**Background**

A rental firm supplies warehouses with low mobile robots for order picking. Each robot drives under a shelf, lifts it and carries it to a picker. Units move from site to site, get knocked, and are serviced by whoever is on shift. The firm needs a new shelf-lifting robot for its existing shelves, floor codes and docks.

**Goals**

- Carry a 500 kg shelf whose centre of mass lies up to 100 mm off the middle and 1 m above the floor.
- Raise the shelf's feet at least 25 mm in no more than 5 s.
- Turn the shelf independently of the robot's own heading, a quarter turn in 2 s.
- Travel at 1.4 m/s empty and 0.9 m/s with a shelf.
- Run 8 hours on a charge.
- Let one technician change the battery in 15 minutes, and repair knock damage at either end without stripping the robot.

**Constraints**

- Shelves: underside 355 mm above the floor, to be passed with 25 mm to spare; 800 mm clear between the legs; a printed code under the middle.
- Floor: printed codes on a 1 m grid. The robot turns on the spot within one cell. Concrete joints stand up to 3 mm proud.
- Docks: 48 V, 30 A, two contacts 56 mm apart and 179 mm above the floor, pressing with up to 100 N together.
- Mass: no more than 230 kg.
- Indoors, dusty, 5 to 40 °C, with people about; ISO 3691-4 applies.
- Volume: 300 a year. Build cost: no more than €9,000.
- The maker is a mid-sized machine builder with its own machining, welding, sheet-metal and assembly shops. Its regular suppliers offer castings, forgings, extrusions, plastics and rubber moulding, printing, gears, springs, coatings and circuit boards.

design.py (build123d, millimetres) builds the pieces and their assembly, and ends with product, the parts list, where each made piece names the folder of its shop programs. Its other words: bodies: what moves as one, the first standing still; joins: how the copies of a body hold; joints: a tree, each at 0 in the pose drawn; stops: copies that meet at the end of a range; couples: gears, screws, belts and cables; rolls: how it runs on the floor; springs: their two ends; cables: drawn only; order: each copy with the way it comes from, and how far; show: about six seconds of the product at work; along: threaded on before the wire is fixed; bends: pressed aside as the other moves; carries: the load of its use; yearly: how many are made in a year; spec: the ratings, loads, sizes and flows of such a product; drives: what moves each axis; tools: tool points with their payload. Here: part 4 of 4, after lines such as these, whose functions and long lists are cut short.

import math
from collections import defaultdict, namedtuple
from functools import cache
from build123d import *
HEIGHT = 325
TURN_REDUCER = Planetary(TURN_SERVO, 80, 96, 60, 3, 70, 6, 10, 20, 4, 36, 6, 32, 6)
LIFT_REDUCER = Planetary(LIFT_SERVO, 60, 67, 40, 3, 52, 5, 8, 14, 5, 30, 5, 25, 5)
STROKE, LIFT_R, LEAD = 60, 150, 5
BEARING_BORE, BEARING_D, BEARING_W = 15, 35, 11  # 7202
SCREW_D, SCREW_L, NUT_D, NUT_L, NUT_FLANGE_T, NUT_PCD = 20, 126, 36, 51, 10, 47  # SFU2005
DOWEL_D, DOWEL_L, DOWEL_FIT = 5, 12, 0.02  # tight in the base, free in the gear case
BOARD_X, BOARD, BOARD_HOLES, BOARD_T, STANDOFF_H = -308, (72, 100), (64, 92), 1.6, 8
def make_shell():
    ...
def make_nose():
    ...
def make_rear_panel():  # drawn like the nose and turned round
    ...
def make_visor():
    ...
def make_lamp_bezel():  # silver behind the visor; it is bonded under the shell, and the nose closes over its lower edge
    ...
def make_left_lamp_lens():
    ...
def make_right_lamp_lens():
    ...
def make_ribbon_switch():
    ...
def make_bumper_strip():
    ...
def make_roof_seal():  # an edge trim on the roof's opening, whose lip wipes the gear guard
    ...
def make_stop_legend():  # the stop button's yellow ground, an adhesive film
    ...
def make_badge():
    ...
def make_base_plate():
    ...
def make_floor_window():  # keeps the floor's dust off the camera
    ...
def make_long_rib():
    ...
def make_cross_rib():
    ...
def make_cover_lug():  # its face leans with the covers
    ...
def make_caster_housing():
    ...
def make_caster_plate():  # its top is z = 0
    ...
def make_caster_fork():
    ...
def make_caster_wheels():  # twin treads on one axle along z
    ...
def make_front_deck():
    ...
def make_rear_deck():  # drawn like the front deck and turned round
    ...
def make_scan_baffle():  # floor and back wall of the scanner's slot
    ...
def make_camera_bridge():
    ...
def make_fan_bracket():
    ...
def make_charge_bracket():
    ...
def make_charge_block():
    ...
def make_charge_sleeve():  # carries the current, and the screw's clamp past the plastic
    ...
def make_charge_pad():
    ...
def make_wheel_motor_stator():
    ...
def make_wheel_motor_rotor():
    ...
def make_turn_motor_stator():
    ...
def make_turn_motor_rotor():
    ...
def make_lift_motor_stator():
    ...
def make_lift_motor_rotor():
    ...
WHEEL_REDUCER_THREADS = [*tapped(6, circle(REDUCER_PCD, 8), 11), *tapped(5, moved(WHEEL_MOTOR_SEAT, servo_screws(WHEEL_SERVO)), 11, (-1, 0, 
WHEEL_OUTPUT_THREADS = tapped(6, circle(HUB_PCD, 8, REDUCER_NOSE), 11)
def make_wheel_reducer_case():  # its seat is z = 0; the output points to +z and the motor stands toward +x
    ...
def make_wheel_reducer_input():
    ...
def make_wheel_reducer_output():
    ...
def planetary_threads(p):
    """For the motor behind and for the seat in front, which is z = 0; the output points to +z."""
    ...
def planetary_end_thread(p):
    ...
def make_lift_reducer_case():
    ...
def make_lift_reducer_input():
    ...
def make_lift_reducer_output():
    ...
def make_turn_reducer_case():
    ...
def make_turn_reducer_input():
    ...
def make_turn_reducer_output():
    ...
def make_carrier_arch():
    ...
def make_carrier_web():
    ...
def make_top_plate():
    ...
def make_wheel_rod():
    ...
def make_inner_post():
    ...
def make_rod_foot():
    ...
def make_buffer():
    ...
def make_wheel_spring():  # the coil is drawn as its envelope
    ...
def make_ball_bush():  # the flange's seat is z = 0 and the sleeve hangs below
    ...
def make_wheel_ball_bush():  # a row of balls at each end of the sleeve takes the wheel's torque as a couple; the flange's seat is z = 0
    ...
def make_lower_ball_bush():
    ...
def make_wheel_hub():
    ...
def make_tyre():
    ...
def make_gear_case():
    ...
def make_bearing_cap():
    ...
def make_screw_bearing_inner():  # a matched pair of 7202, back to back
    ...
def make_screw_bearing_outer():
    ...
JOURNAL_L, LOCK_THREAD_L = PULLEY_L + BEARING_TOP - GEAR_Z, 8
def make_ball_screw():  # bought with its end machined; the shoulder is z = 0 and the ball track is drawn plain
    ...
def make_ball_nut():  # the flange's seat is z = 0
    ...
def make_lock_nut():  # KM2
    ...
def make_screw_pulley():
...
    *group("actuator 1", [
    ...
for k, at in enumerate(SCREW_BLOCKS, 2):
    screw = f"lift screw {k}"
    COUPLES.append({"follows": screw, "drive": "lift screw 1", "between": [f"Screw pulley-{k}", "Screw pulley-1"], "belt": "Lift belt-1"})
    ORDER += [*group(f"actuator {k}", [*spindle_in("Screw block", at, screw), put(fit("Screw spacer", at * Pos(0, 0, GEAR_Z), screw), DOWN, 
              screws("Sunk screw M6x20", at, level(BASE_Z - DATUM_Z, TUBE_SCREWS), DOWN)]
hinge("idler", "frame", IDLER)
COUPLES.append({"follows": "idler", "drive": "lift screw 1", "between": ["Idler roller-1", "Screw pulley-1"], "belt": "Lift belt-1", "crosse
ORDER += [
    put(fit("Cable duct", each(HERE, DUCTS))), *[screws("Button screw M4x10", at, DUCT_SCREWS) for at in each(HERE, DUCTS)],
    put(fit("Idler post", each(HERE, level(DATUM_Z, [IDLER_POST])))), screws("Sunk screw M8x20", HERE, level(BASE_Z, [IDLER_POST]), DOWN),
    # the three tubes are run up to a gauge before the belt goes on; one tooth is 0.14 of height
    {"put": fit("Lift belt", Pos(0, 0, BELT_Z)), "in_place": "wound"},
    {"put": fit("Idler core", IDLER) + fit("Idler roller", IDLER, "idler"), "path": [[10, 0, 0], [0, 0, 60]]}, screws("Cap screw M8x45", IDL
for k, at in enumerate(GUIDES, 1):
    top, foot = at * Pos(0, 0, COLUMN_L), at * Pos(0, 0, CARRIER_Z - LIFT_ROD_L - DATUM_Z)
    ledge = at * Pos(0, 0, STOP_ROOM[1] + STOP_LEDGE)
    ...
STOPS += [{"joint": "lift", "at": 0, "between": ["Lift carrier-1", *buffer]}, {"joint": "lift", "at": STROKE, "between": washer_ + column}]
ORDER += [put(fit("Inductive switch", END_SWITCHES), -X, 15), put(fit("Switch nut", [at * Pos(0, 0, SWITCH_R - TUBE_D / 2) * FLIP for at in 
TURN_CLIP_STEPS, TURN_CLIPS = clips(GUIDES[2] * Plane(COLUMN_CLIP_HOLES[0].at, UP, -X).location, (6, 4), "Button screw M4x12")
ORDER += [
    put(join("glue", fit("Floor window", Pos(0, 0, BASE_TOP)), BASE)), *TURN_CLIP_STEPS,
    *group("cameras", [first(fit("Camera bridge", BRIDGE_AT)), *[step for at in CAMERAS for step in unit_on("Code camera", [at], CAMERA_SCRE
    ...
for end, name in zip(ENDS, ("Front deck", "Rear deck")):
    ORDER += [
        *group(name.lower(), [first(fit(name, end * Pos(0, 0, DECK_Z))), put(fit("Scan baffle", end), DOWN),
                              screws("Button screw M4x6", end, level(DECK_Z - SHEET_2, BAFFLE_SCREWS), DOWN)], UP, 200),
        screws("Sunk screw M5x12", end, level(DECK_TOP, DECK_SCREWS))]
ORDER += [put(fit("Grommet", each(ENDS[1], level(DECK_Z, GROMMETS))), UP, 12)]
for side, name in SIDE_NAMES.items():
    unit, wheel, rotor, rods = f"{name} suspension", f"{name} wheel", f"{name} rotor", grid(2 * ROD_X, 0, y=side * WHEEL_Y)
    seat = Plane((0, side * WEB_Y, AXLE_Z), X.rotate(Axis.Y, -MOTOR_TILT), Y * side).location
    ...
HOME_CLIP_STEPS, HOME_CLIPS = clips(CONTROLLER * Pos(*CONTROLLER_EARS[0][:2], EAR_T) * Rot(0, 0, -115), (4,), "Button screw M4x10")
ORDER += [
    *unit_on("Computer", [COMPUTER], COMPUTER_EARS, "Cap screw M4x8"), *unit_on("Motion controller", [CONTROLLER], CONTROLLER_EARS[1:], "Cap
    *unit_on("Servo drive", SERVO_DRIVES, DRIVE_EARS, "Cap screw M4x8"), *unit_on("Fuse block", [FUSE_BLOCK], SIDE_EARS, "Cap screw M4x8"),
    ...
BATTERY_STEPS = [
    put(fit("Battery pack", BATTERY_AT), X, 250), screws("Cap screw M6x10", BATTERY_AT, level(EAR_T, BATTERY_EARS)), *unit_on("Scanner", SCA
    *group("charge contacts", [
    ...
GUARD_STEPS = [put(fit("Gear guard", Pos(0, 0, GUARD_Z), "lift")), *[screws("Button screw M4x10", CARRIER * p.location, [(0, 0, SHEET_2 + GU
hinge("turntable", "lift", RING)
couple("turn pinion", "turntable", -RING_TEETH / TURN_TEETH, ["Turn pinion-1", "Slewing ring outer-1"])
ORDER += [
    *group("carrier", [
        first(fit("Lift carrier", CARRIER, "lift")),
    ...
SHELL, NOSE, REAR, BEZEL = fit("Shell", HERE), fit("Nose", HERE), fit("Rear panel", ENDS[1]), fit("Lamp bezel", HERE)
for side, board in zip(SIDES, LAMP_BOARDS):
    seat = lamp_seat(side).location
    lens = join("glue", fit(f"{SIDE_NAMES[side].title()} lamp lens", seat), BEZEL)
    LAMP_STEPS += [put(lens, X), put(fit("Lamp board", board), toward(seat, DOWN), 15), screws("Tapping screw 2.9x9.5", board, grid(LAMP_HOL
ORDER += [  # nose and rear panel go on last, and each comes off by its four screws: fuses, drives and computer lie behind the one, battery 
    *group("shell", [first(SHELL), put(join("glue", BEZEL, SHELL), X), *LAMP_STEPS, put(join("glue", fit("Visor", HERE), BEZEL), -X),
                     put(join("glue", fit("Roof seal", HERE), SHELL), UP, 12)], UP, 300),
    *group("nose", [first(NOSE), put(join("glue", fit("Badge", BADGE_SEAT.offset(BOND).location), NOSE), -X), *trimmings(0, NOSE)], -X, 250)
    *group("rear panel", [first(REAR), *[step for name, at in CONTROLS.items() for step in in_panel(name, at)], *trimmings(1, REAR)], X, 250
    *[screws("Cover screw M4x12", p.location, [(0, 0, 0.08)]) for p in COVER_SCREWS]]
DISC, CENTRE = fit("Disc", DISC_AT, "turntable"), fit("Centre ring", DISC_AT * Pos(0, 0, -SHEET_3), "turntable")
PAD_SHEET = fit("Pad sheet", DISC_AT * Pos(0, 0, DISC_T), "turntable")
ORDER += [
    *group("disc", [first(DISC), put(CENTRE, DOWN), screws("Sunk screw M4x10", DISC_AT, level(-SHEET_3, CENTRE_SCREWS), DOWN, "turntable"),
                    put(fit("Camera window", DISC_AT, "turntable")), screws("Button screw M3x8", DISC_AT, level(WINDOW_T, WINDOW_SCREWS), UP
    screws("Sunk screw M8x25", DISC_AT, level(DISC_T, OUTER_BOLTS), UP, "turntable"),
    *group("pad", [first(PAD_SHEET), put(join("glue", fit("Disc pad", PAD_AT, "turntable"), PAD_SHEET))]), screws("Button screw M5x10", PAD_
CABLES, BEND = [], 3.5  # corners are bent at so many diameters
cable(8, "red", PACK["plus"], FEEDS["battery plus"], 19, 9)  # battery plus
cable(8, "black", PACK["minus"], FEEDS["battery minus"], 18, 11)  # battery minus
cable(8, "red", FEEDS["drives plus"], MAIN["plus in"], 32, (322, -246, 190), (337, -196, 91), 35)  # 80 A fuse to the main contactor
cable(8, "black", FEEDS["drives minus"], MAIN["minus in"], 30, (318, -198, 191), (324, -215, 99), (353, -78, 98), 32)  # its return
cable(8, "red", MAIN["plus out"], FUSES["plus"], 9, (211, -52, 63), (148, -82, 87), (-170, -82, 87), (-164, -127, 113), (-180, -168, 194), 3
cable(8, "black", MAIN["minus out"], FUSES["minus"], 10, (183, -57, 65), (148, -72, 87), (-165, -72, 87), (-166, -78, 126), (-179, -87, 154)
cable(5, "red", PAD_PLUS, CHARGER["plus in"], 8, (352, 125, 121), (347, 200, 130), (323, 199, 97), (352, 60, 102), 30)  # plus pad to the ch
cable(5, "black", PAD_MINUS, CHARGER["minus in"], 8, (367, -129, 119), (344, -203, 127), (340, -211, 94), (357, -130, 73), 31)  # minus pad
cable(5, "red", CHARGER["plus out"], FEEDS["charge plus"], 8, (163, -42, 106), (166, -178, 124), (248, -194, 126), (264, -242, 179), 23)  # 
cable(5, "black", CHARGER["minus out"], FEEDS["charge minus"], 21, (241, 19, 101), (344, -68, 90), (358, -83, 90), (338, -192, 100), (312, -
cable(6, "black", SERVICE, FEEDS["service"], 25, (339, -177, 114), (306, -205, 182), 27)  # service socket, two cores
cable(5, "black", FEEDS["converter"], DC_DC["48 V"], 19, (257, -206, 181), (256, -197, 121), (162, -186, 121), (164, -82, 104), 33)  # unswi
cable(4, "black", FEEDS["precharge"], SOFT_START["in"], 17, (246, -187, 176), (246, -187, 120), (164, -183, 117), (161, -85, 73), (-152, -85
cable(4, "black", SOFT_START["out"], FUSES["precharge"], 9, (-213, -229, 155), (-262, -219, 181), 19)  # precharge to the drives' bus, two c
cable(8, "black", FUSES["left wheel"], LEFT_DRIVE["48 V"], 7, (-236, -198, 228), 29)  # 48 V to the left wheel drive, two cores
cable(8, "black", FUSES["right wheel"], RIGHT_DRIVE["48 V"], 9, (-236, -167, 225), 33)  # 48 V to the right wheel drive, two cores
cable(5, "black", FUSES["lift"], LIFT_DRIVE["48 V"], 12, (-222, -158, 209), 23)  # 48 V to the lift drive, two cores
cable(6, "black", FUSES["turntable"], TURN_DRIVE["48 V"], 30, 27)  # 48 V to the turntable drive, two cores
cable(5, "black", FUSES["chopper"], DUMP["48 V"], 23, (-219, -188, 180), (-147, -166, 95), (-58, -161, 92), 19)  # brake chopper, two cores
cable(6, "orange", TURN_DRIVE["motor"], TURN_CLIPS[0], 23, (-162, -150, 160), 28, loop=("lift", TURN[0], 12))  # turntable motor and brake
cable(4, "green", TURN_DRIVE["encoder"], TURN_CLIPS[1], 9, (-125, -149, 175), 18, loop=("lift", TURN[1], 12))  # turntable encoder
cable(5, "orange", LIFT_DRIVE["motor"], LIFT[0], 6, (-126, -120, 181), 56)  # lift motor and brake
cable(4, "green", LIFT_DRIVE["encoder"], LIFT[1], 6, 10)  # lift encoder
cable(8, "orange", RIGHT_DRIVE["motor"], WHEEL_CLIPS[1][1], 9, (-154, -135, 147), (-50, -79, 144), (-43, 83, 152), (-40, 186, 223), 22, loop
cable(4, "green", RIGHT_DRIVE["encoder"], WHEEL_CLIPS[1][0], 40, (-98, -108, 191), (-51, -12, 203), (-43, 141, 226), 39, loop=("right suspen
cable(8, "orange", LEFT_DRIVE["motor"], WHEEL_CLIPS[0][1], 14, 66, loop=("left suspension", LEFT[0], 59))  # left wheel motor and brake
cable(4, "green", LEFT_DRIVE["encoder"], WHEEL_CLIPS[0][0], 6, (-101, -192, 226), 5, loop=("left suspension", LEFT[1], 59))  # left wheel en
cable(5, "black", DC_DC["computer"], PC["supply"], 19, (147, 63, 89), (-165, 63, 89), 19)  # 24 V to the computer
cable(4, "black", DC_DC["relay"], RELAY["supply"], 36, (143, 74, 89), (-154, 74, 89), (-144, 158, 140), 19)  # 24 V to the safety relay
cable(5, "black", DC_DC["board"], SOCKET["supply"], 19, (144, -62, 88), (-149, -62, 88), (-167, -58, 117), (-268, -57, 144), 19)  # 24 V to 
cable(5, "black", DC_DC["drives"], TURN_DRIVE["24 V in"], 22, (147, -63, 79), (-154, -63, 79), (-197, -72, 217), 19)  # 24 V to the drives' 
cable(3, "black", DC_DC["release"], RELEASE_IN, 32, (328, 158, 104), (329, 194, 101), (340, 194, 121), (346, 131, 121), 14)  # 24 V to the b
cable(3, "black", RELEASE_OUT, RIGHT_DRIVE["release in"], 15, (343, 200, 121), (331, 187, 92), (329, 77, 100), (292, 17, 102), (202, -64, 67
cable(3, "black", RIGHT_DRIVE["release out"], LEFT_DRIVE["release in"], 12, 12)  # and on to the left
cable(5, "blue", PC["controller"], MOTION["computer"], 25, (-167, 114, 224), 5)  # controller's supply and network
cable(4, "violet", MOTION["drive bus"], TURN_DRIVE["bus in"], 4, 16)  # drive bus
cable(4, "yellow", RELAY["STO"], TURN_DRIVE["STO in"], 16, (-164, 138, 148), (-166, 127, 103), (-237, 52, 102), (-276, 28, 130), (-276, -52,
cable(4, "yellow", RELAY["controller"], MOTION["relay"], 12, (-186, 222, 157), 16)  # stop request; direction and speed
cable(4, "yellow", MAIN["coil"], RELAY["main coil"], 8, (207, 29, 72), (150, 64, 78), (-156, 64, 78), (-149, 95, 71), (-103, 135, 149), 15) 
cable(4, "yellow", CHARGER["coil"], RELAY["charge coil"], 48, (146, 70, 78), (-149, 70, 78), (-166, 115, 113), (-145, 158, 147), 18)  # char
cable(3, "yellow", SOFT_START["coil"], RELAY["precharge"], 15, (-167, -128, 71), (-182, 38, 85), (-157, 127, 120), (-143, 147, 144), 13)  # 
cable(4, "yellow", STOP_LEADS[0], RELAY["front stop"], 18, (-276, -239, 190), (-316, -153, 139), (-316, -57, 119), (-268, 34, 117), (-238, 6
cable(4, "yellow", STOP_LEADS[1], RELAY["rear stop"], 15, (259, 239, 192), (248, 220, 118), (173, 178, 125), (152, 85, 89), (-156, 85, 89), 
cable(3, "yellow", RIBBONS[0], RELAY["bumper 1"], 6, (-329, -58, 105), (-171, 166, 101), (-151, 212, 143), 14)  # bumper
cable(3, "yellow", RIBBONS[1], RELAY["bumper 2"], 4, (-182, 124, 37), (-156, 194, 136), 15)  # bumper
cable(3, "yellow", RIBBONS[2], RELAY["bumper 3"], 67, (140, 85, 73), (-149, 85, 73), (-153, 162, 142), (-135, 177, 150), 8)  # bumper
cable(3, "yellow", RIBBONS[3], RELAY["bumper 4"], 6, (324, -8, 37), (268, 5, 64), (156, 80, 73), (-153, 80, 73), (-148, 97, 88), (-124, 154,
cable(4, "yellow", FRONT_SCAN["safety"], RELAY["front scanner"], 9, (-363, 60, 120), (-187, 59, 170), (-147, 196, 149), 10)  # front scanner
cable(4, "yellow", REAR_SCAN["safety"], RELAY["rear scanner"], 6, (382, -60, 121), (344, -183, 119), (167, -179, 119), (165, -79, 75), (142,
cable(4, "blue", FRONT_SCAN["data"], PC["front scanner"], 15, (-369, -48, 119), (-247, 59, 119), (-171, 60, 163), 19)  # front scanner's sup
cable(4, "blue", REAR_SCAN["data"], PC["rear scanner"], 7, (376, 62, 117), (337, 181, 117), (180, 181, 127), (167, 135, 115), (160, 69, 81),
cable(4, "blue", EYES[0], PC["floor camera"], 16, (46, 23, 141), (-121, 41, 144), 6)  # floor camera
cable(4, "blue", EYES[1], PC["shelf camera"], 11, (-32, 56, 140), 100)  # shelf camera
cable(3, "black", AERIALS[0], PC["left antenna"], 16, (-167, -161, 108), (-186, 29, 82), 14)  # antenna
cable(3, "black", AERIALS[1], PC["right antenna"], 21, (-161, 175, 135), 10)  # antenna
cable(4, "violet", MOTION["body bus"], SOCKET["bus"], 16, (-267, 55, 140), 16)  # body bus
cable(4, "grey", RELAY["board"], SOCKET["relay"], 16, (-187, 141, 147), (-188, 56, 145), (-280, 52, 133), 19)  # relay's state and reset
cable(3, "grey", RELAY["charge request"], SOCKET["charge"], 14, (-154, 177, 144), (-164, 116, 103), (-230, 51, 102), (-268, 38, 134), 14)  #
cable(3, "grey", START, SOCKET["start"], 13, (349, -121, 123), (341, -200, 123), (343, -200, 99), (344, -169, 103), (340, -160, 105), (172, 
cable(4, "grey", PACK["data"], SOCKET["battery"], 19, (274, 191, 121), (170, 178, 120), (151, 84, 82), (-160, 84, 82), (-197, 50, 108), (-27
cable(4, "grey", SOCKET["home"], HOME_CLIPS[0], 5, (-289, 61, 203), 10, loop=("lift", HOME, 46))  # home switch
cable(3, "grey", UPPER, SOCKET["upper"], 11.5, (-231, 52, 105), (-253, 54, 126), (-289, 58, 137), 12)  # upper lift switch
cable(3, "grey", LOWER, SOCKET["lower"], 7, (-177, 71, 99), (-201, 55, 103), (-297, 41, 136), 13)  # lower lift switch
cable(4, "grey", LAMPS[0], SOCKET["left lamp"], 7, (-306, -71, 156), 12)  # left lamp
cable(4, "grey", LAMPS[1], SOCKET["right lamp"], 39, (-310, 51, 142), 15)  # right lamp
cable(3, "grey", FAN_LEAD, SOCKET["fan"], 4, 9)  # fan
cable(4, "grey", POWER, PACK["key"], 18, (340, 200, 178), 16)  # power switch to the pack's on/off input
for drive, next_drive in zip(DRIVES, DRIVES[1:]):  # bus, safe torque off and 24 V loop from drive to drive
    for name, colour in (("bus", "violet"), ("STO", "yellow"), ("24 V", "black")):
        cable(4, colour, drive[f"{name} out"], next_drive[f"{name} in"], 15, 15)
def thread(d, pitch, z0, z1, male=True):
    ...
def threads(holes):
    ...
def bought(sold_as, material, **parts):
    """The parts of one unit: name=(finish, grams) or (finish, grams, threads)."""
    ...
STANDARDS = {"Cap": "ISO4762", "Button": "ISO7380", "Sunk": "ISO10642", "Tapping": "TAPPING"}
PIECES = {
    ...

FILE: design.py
    **bought("right-angle planetary reducer 20:1, size 90, flange output on taper roller bearings, 120 N m", "steel", Wheel_reducer_case=("grey paint", 3500, threads(WHEEL_REDUCER_THREADS)),
             Wheel_reducer_input=("bright steel", 250), Wheel_reducer_output=("bright steel", 1500, threads(WHEEL_OUTPUT_THREADS))),
    **bought("planetary reducer 40:1, size 80, keyed shaft 20 x 36, 110 N m, 176 peak, reinforced output bearings for 2 kN radial", "steel",
             Turn_reducer_case=("grey paint", 2100, threads(planetary_threads(TURN_REDUCER))),
             Turn_reducer_input=("bright steel", 70), Turn_reducer_output=("bright steel", 330, threads(planetary_end_thread(TURN_REDUCER)))),
    **bought("planetary reducer 10:1, size 60, keyed shaft 14 x 30, 15 N m, 24 peak", "steel", Lift_reducer_case=("grey paint", 720, threads(planetary_threads(LIFT_REDUCER))),
             Lift_reducer_input=("bright steel", 70), Lift_reducer_output=("bright steel", 110, threads(planetary_end_thread(LIFT_REDUCER)))),
    **bought(f"ball screw and nut 20 x 5, thread {SCREW_L} long, 15.2 kN", "bearing steel", Ball_screw=("bright steel", 420, [thread(BEARING_BORE, 1, -JOURNAL_L - LOCK_THREAD_L, 0.6 - JOURNAL_L)]),
             Ball_nut=("grey steel", 340)),
    **bought("flanged timing pulley HTD 5M, 36 teeth, for a belt of 25, keyed bore 15", "steel", Screw_pulley=("blackened steel", 520)),
    **bought("timing belt HTD 975-5M-25, glass cords", "rubber", Lift_belt=("black rubber", 90)),
    **bought("smooth belt idler 36 x 29 on two sealed ball bearings, eccentric core for M8", "steel", Idler_core=("bright steel", 80), Idler_roller=("bright steel", 130)),
    **bought("angular contact bearings 7202 2RS, matched pair 15 x 35 x 22", "bearing steel", Screw_bearing_inner=("bright steel", 30), Screw_bearing_outer=("bright steel", 60)),
    **bought("bearing lock nut KM2, M15 x 1, self-locking", "steel", Lock_nut=("blackened steel", 10, [thread(BEARING_BORE, 1, 0, 5, False)])),
    **bought("flanged linear ball bush LMF20LUU, 20 x 32 x 80", "bearing steel", Ball_bush=("bright steel", 260)),
    **bought("square-flanged linear ball bush TRK20UU, triple length, 20 x 40 x 118", "bearing steel", Wheel_ball_bush=("bright steel", 670)),
    **bought("linear ball bush LM20UU, 20 x 32 x 42", "bearing steel", Lower_ball_bush=("bright steel", 95)),
    **bought("sealed four-point slewing ring bearing 256 x 402 x 40, outer gear 132 teeth module 3", "steel", Slewing_ring_inner=("grey steel", 7250),
             Slewing_ring_outer=("grey steel", 9100, threads(RING_THREADS))),
    **bought("lithium iron phosphate battery pack 48 V 30 Ah, 80 A, with 100 A fuse, protection board, thermistor, isolated CAN and on/off input", "ABS", Battery_pack=("#24508c plastic", 13000)),
    **bought("tinned cable lug 6 mm2, M5", "copper", Cable_lug=("tin", 3)),
    **bought("two-pole DC contactor 48 V 100 A, coil 24 V 2 W, with mirror contact", "PA6", Contactor=("black plastic", 210)),
    **bought("two-pole precharge relay 48 V 10 A with resistor 22 ohm, coil 24 V 1 W", "aluminium", Precharge_relay=("black paint", 150)),
    **bought("brake chopper for a 48 V bus, on at 57 V, with resistor 4 ohm, 1 kJ a stop", "aluminium", Brake_chopper=("aluminium", 220)),
    **bought("DC-DC converter 48 V to 24 V 10 A, five fused outputs", "aluminium", Converter=("aluminium", 320)),
    **bought("covered battery fuse block 58 V, five ways to 80 A, with negative bus", "PA6", Battery_fuse_block=("dark grey plastic", 220)),
    **bought("fuse block 48 V, six ways to 40 A, with negative bus", "PA6", Fuse_block=("dark grey plastic", 220)),
    **bought("programmable two-channel safety relay 24 V with delayed outputs, contactor monitoring, field switching and reset", "PA6", Safety_relay=("yellow plastic", 340)),
    **bought("fanless industrial computer 24 V 35 W with wireless", "aluminium", Computer=("dark grey paint", 1600, threads(CONTROLLER_THREADS))),
    **bought("motion controller 24 V 5 W with CAN and inertial unit", "aluminium", Motion_controller=("black paint", 280)),
    **bought("servo drive 48 V 20 A, 60 A peak, CANopen with switched terminator, 24 V logic supply, brake output with release input, safe torque off", "aluminium", Servo_drive=("black paint", 380)),
    **bought("code-reading camera 24 V 4 W with ring light", "aluminium", Code_camera=("black paint", 140)),
    **bought("laser scanner 24 V 3 W, 8 m, with switched field sets and their outputs", "PC", Scanner=("black plastic", 160)),
    **bought("fan 60 x 60 x 25, 24 V 2 W", "PA6", Fan=("black plastic", 65)),
    **bought("wireless antenna 2.4 and 5 GHz, M6 stud", "ABS", Antenna=("black plastic", 25, [thread(6, 1, -6, 0)])),
    **bought("inductive proximity switch M8 x 1, 24 V, 2 mm", "stainless steel", Inductive_switch=("nickel", 14, [thread(8, 1, 8 - SWITCH_L, 0)])),
    **bought("latching emergency stop switch for a 22 mm hole, low 40 mm mushroom, 2 NC", "PA6", Stop_button_body=("black plastic", 14, [thread(22, 1.5, -13, -0.5)]), Stop_button_head=("red plastic", 14),
             Stop_button_nut=("grey plastic", 4, [thread(22, 1.5, -4, 0, False)]), Stop_button_contacts=("grey plastic", 28)),
    **bought("lit push button 19 mm, 24 V, 1 NO", "stainless steel", Start_button=("stainless steel", 24, [thread(19, 1, -20, 0)]), Start_button_nut=("nickel", 4, [thread(19, 1, -4, 0, False)])),
    **bought("key switch 19 mm, 24 V, off and on", "stainless steel", Power_switch=("nickel", 30, [thread(19, 1, -20, 0)]), Power_switch_nut=("nickel", 4, [thread(19, 1, -4, 0, False)])),
    **{f"Cable clip {d}": {"bought": f"P-clip for a cable of {d}, M4", "material": "PA6", "finish": "black plastic", "grams": 1} for d in (4, 6, 8)},
    **bought("latching push button 19 mm, guarded, 24 V 3 A, 1 NO", "stainless steel", Brake_release=("stainless steel", 28, [thread(19, 1, -20, 0)]), Brake_release_nut=("nickel", 4, [thread(19, 1, -4, 0, False)])),
    **bought("keyed two-pole panel socket 19 mm, 60 V 20 A, shrouded", "PA6", Service_socket=("black plastic", 14, [thread(19, 1, -20, 0)]), Service_socket_nut=("nickel", 4, [thread(19, 1, -4, 0, False)])),
    **bought("wiring duct 40 x 30, 90 long", "PVC", Cable_duct=("grey plastic", 28)),
    **bought("socket shoulder screw 6 x 10, M5", "steel", Shoulder_screw=("blackened steel", 6, [thread(5, 0.8, -9.5, 0)])),
    **bought("edge trim with wiper lip for a panel of 3, EPDM, 1790 long", "rubber", Roof_seal=("black rubber", 65)),
    **bought("flanged button head socket screw M4 x 12", "steel", Cover_screw_M4x12=("blackened steel", 1.8, [thread(4, 0.7, -12, 0)])),
    **bought("self-adhesive legend film, yellow", "PVC", Stop_legend=("#f2c417 plastic", 2)),
    **bought("ribbon switch 14 x 3, 220 long, with end resistor", "rubber", Ribbon_switch=("black rubber", 14)),
    **bought("rubber grommet for a hole of 32, panel 6", "rubber", Grommet=("black rubber", 4)),
    **bought("male-female hexagon standoff M3 x 8 + 6", "brass", Standoff=("brass", 1.5, [thread(3, 0.5, -6, 0), thread(3, 0.5, STANDOFF_H - 6, STANDOFF_H, False)])),
    **bought("mudguard washer 5.3 x 20 x 1.5", "steel", End_washer_M5=("zinc steel", 3.4)), **bought("mudguard washer 6.3 x 24 x 1.5", "steel", End_washer_M6=("zinc steel", 5)),
    **{f"Key {w}x{length}": {"bought": f"parallel key DIN6885 A {w} x {w} x {length}, steel C45", "material": "steel", "finish": "bright steel"} for w, length in ((5, 18), (5, 25), (6, 32))},
    "Dowel": {"bought": f"ISO2338 {DOWEL_D}x{DOWEL_L}"}, "Switch nut": {"bought": "ISO4035 M8x1"},
    **{name: {"bought": f"{STANDARDS[name.split()[0]]} {name.split()[-1]}"} for name in PLACES if name.split()[1:2] == ["screw"] and name.split()[0] in STANDARDS}}


def copies(name, piece):
    return [at * piece for at in PLACES[name]]


if __name__ == "__main__":
    assembly = Compound(children=[
        *copies("Shell", make_shell()),  # Shell
        *copies("Nose", make_nose()),  # Nose
        *copies("Rear panel", make_rear_panel()),  # Rear panel
        *copies("Visor", make_visor()),  # Visor
        *copies("Lamp bezel", make_lamp_bezel()),  # Lamp bezel
        *copies("Left lamp lens", make_left_lamp_lens()),  # Left lamp lens
        *copies("Right lamp lens", make_right_lamp_lens()),  # Right lamp lens
        *copies("Bumper strip", make_bumper_strip()),  # Bumper strip
        *copies("Buffer", make_buffer()),  # Buffer
        *copies("Disc pad", make_disc_pad()),  # Disc pad
        *copies("Tyre", make_tyre()),  # Tyre
        *copies("Camera window", make_camera_window()),  # Camera window
        *copies("Floor window", make_floor_window()),  # Floor window
        *copies("Charge block", make_charge_block()),  # Charge block
        *copies("Charge pad", make_charge_pad()),  # Charge pad
        *copies("Charge sleeve", make_charge_sleeve()),  # Charge sleeve
        *copies("Base plate", make_base_plate()),  # Base plate
        *copies("Long rib", make_long_rib()),  # Long rib
        *copies("Cross rib", make_cross_rib()),  # Cross rib
        *copies("Cover lug", make_cover_lug()),  # Cover lug
        *copies("Caster housing", make_caster_housing()),  # Caster housing
        *copies("Carrier web", make_carrier_web()),  # Carrier web
        *copies("Carrier arch", make_carrier_arch()),  # Carrier arch
        *copies("Scan baffle", make_scan_baffle()),  # Scan baffle
        *copies("Gear guard", make_gear_guard()),  # Gear guard
        *copies("Pad sheet", make_pad_sheet()),  # Pad sheet
        *copies("Top plate", make_top_plate()),  # Top plate
        *copies("Inner post", make_inner_post()),  # Inner post
        *copies("Idler post", make_idler_post()),  # Idler post
        *copies("Screw spacer", make_screw_spacer()),  # Screw spacer
        *copies("Rod foot", make_rod_foot()),  # Rod foot
        *copies("Bearing cap", make_bearing_cap()),  # Bearing cap
        *copies("Stop washer", make_stop_washer()),  # Stop washer
        *copies("Lift carrier", make_lift_carrier()),  # Lift carrier
        *copies("Camera bridge", make_camera_bridge()),  # Camera bridge
        *copies("Fan bracket", make_fan_bracket()),  # Fan bracket
        *copies("Charge bracket", make_charge_bracket()),  # Charge bracket
        *copies("Disc", make_disc()),  # Disc
        *copies("Centre ring", make_centre_ring()),  # Centre ring
        *copies("Front deck", make_front_deck()),  # Front deck
        *copies("Rear deck", make_rear_deck()),  # Rear deck
        *copies("Wheel hub", make_wheel_hub()),  # Wheel hub
        *copies("Gear case", make_gear_case()),  # Gear case
        *copies("Screw block", make_screw_block()),  # Screw block
        *copies("Bush spacer", make_bush_spacer()),  # Bush spacer
        *copies("Push tube", make_push_tube()),  # Push tube
        *copies("Guide column", make_guide_column()),  # Guide column
        *copies("Badge", make_badge()),  # Badge
        *copies("Wheel rod", make_wheel_rod()),  # Wheel rod
        *copies("Lift rod", make_lift_rod()),  # Lift rod
        *copies("Lift gear", make_lift_gear()),  # Lift gear
        *copies("Lift pinion", make_lift_pinion()),  # Lift pinion
        *copies("Turn pinion", make_turn_pinion()),  # Turn pinion
        *copies("Wheel spring", make_wheel_spring()),  # Wheel spring
        *copies("Body board", make_body_board()),  # Body board
        *copies("Lamp board", make_lamp_board()),  # Lamp board
        *copies("Caster plate", make_caster_plate()),  # Caster plate
        *copies("Caster fork", make_caster_fork()),  # Caster fork
        *copies("Caster wheels", make_caster_wheels()),  # Caster wheels
        *copies("Wheel motor stator", make_wheel_motor_stator()),  # Wheel motor stator
        *copies("Wheel motor rotor", make_wheel_motor_rotor()),  # Wheel motor rotor
        *copies("Turn motor stator", make_turn_motor_stator()),  # Turn motor stator
        *copies("Turn motor rotor", make_turn_motor_rotor()),  # Turn motor rotor
        *copies("Lift motor stator", make_lift_motor_stator()),  # Lift motor stator
        *copies("Lift motor rotor", make_lift_motor_rotor()),  # Lift motor rotor
        *copies("Wheel reducer case", make_wheel_reducer_case()),  # Wheel reducer case
        *copies("Wheel reducer input", make_wheel_reducer_input()),  # Wheel reducer input
        *copies("Wheel reducer output", make_wheel_reducer_output()),  # Wheel reducer output
        *copies("Turn reducer case", make_turn_reducer_case()),  # Turn reducer case
        *copies("Turn reducer input", make_turn_reducer_input()),  # Turn reducer input
        *copies("Turn reducer output", make_turn_reducer_output()),  # Turn reducer output
        *copies("Lift reducer case", make_lift_reducer_case()),  # Lift reducer case
        *copies("Lift reducer input", make_lift_reducer_input()),  # Lift reducer input
        *copies("Lift reducer output", make_lift_reducer_output()),  # Lift reducer output
        *copies("Ball screw", make_ball_screw()),  # Ball screw
        *copies("Ball nut", make_ball_nut()),  # Ball nut
        *copies("Screw bearing inner", make_screw_bearing_inner()),  # Screw bearing inner
        *copies("Screw bearing outer", make_screw_bearing_outer()),  # Screw bearing outer
        *copies("Lock nut", make_lock_nut()),  # Lock nut
        *copies("Screw pulley", make_screw_pulley()),  # Screw pulley
        *copies("Lift belt", make_lift_belt()),  # Lift belt
        *copies("Idler core", make_idler_core()),  # Idler core
        *copies("Idler roller", make_idler_roller()),  # Idler roller
        *copies("Ball bush", make_ball_bush()),  # Ball bush
        *copies("Wheel ball bush", make_wheel_ball_bush()),  # Wheel ball bush
        *copies("Lower ball bush", make_lower_ball_bush()),  # Lower ball bush
        *copies("Slewing ring inner", make_slewing_ring_inner()),  # Slewing ring inner
        *copies("Slewing ring outer", make_slewing_ring_outer()),  # Slewing ring outer
        *copies("Battery pack", make_battery_pack()),  # Battery pack
        *copies("Battery fuse block", make_battery_fuse_block()),  # Battery fuse block
        *copies("Precharge relay", make_precharge_relay()),  # Precharge relay
        *copies("Brake chopper", make_brake_chopper()),  # Brake chopper
        *copies("Cable lug", make_cable_lug()),  # Cable lug
        *copies("Contactor", make_contactor()),  # Contactor
        *copies("Converter", make_converter()),  # Converter
        *copies("Fuse block", make_fuse_block()),  # Fuse block
        *copies("Safety relay", make_safety_relay()),  # Safety relay
        *copies("Computer", make_computer()),  # Computer
        *copies("Motion controller", make_motion_controller()),  # Motion controller
        *copies("Servo drive", make_servo_drive()),  # Servo drive
        *copies("Code camera", make_code_camera()),  # Code camera
        *copies("Scanner", make_scanner()),  # Scanner
        *copies("Fan", make_fan()),  # Fan
        *copies("Antenna", make_antenna()),  # Antenna
        *copies("Inductive switch", make_inductive_switch()),  # Inductive switch
        *copies("Stop button body", make_stop_button_body()),  # Stop button body
        *copies("Stop button head", make_stop_button_head()),  # Stop button head
        *copies("Stop button nut", make_stop_button_nut()),  # Stop button nut
        *copies("Stop button contacts", make_stop_button_contacts()),  # Stop button contacts
        *copies("Start button", make_start_button()),  # Start button
        *copies("Start button nut", make_start_button_nut()),  # Start button nut
        *copies("Power switch", make_power_switch()),  # Power switch
        *copies("Power switch nut", make_power_switch_nut()),  # Power switch nut
        *copies("Brake release", make_brake_release()),  # Brake release
        *copies("Brake release nut", make_brake_release_nut()),  # Brake release nut
        *copies("Service socket", make_service_socket()),  # Service socket
        *copies("Service socket nut", make_service_socket_nut()),  # Service socket nut
        *copies("Cable clip 4", make_cable_clip(4)),  # Cable clip 4
        *copies("Cable clip 6", make_cable_clip(6)),  # Cable clip 6
        *copies("Cable clip 8", make_cable_clip(8)),  # Cable clip 8
        *copies("Cable duct", make_cable_duct()),  # Cable duct
        *copies("Roof seal", make_roof_seal()),  # Roof seal
        *copies("Stop legend", make_stop_legend()),  # Stop legend
        *copies("Ribbon switch", make_ribbon_switch()),  # Ribbon switch
        *copies("Grommet", make_grommet()),  # Grommet
        *copies("Standoff", make_standoff()),  # Standoff
        *copies("End washer M5", make_end_washer(5)),  # End washer M5
        *copies("End washer M6", make_end_washer(6)),  # End washer M6
        *copies("Key 5x18", make_key(5, 18)),  # Key 5x18
        *copies("Key 5x25", make_key(5, 25)),  # Key 5x25
        *copies("Key 6x32", make_key(6, 32)),  # Key 6x32
        *copies("Dowel", make_dowel()),  # Dowel
        *copies("Switch nut", make_switch_nut()),  # Switch nut
        *copies("Button screw M3x6", make_button_screw(3, 6)),  # Button screw M3x6
        *copies("Button screw M3x8", make_button_screw(3, 8)),  # Button screw M3x8
        *copies("Button screw M4x6", make_button_screw(4, 6)),  # Button screw M4x6
        *copies("Button screw M4x10", make_button_screw(4, 10)),  # Button screw M4x10
        *copies("Button screw M4x12", make_button_screw(4, 12)),  # Button screw M4x12
        *copies("Button screw M5x10", make_button_screw(5, 10)),  # Button screw M5x10
        *copies("Button screw M5x12", make_button_screw(5, 12)),  # Button screw M5x12

        *copies("Button screw M6x16", make_button_screw(6, 16)),  # Button screw M6x16
        *copies("Button screw M8x16", make_button_screw(8, 16)),  # Button screw M8x16
        *copies("Button screw M8x20", make_button_screw(8, 20)),  # Button screw M8x20
        *copies("Cap screw M4x8", make_cap_screw(4, 8)),  # Cap screw M4x8
        *copies("Cap screw M4x12", make_cap_screw(4, 12)),  # Cap screw M4x12
        *copies("Cap screw M4x16", make_cap_screw(4, 16)),  # Cap screw M4x16
        *copies("Cap screw M4x30", make_cap_screw(4, 30)),  # Cap screw M4x30
        *copies("Cap screw M5x10", make_cap_screw(5, 10)),  # Cap screw M5x10
        *copies("Cap screw M5x12", make_cap_screw(5, 12)),  # Cap screw M5x12
        *copies("Cap screw M5x16", make_cap_screw(5, 16)),  # Cap screw M5x16
        *copies("Cap screw M5x50", make_cap_screw(5, 50)),  # Cap screw M5x50
        *copies("Cap screw M6x10", make_cap_screw(6, 10)),  # Cap screw M6x10
        *copies("Cap screw M6x20", make_cap_screw(6, 20)),  # Cap screw M6x20
        *copies("Cap screw M6x50", make_cap_screw(6, 50)),  # Cap screw M6x50
        *copies("Cap screw M8x16", make_cap_screw(8, 16)),  # Cap screw M8x16
        *copies("Cap screw M8x30", make_cap_screw(8, 30)),  # Cap screw M8x30
        *copies("Cap screw M8x45", make_cap_screw(8, 45)),  # Cap screw M8x45
        *copies("Shoulder screw", make_shoulder_screw()),  # Shoulder screw
        *copies("Cover screw M4x12", make_cover_screw()),  # Cover screw M4x12
        *copies("Sunk screw M4x10", make_sunk_screw(4, 10)),  # Sunk screw M4x10
        *copies("Sunk screw M5x12", make_sunk_screw(5, 12)),  # Sunk screw M5x12
        *copies("Sunk screw M6x16", make_sunk_screw(6, 16)),  # Sunk screw M6x16
        *copies("Sunk screw M6x20", make_sunk_screw(6, 20)),  # Sunk screw M6x20
        *copies("Sunk screw M8x20", make_sunk_screw(8, 20)),  # Sunk screw M8x20
        *copies("Sunk screw M8x25", make_sunk_screw(8, 25)),  # Sunk screw M8x25
        *copies("Tapping screw 2.9x9.5", make_tapping_screw()),  # Tapping screw 2.9x9.5
    ])

PAYLOAD = 500
product = {
    "name": "Shelf-lifting mobile robot",
    "yearly": 300,
    "pieces": PIECES,
    "bodies": dict(BODIES),
    "joins": JOINS,
    "joints": JOINTS,
    "stops": STOPS,
    "couples": COUPLES,
    "springs": SPRINGS,
    "bends": [["Roof seal-1", copy] for step in GUARD_STEPS for copy in step["put"]],  # its lip rides over the guard's domed screw heads
    "rolls": {"along": [-1, 0, 0], "wheels": [["left wheel", "Tyre-1"], ["right wheel", "Tyre-2"], *[[f"caster {k}", f"Caster wheels-{k}"] for k in range(1, 5)]]},
    # The casters carry the shelf, so each tyre presses with 740 N, loaded or empty. The controller keeps within that grip:
    # 1.57 m/s empty; with a shelf 1 m/s on straight lines, 0.5 m/s2 to start and 1 m/s2 to stop, and turns on the spot.
    # From a floor joint that holds the robot it backs off 100 and takes a run.
    # While the shelf turns, the wheel motors hold the robot, as their brakes would slip.
    "drives": [
        {"joint": "left wheel", "by": ["Wheel motor stator-1", "Wheel motor rotor-1"], "rated": 43, "peak": 120, "speed": 900, "brake": True},
        {"joint": "right wheel", "by": ["Wheel motor stator-2", "Wheel motor rotor-2"], "rated": 43, "peak": 120, "speed": 900, "brake": True},
        {"joint": "lift", "by": ["Lift motor stator-1", "Lift motor rotor-1"], "rated": 9000, "peak": 20000, "speed": 15, "brake": True},  # 14.4:1 to the front screw, and the belt to the other two; the drive limits the peak
        {"joint": "turntable", "by": ["Turn motor stator-1", "Turn motor rotor-1"], "rated": 230, "peak": 360, "speed": 75, "brake": True}],  # the drive limits the peak to what reducer and key bear
    "tools": [{"on": "Disc pad-1", "at": [0, 0, HEIGHT], "payload_kg": PAYLOAD}],
    "carries": [{"on": ["Disc pad-1"], "newtons": round(PAYLOAD * 9.81)}],
    # Rails
    #   48 V battery: one 30 Ah pack with one protection board and a 100 A fuse; the key switch turns it on and off there, and a charger's voltage wakes it when flat.
    #     16 mm2 to the battery fuse block, where each branch has its fuse: main contactor 80 A (16 mm2), charge contactor 40 A (6 mm2),
    #     service socket 20 A (2.5 mm2), converter 10 A (1 mm2), precharge 5 A (0.75 mm2). The converter lies ahead of both contactors.
    #   Charging, 30 A: the pads end on the charge contactor's "in" studs and the battery on its "out" studs, so both pads are dead while it is open.
    #     A hand charger in the service socket charges a flat pack and brings up 24 V with no contactor closed.
    #   48 V drives: main contactor (100 A) and fuse block; 40 A and 4 mm2 to each wheel drive, 20 A and 2.5 mm2 to the turntable's, 15 A and 1.5 mm2 to the lift's and to the brake chopper.
    #     The precharge relay bridges the contactor through 22 ohm (2.5 A) for a second before it closes.
    #   24 V, 10 A: computer 3 A (it feeds controller, cameras and scanners), safety relay and its three coils 1 A, body board 1.5 A,
    #     the drives' logic and the four brakes 2.5 A, brake release 1 A. It stays on through every stop, and so do encoders and bus.
    #   3.3 V, 0.5 A: on the body board.
    # Motors: servo drives 1 to 4 work turntable (10 A, 16 peak), lift (6 A, 13 peak), right and left wheel (20 A, 60 peak).
    #   Each has an orange cable with the phases and the 24 V brake, which the drive's brake output lifts, and a green one from the encoder.
    #   Violet: CAN from the controller, terminated in the last drive.
    #   The brake release puts 24 V straight on both wheel brakes, whatever the state of drives and relay, so that the robot can be pushed; the drives don't start while it is in.
    # Safety, yellow: both stop buttons, four bumpers and both scanners go to the relay; its two STO channels run through all four drives.
    #   A scanner's field: the relay tells the controller, which ramps down under power; STO and the brakes follow at rest, after 1.2 s. The contactor stays in,
    #     and the robot goes on when the field is clear. The relay switches the field sets by direction and speed, to short ones at creep under a shelf and at the dock.
    #   A stop button or bumper: the same ramp, then STO, brakes and main contactor, until the start button resets it.
    #   The relay works all three coils and reads both contactors' mirror contacts: a welded one bars travel. It closes the charge contactor on the body board's request, at rest only.
    # Blue: computer to controller, cameras and scanners. Black coax: computer to antennas.
    # Body board, grey: inputs for start button, relay state, home switch and both lift switches; outputs for lamps, fan, relay reset and charge request;
    #   its CAN runs from the controller to the pack's isolated port, and is terminated in those two.
    #   Only sockets with the same pin-out take the same plug: JST VH for the supply, PH for CAN, XA for start button and charge request, XH for the rest.
    "cables": CABLES,
    "order": ORDER,
    "show": [{"light": True, "seconds": 0.4}, {"move": {"roll": 500}, "seconds": 1.5}, {"move": {"lift": STROKE}, "seconds": 1.2},
             {"move": {"turntable": 180}, "seconds": 1.8}, {"move": {"roll": 1000}, "seconds": 1.2}, {"move": {"lift": 0}, "seconds": 1}],
    "spec": {"size": [828, 708, HEIGHT], "grams": 200000,
             "volts": 48, "run_hours": 8}}
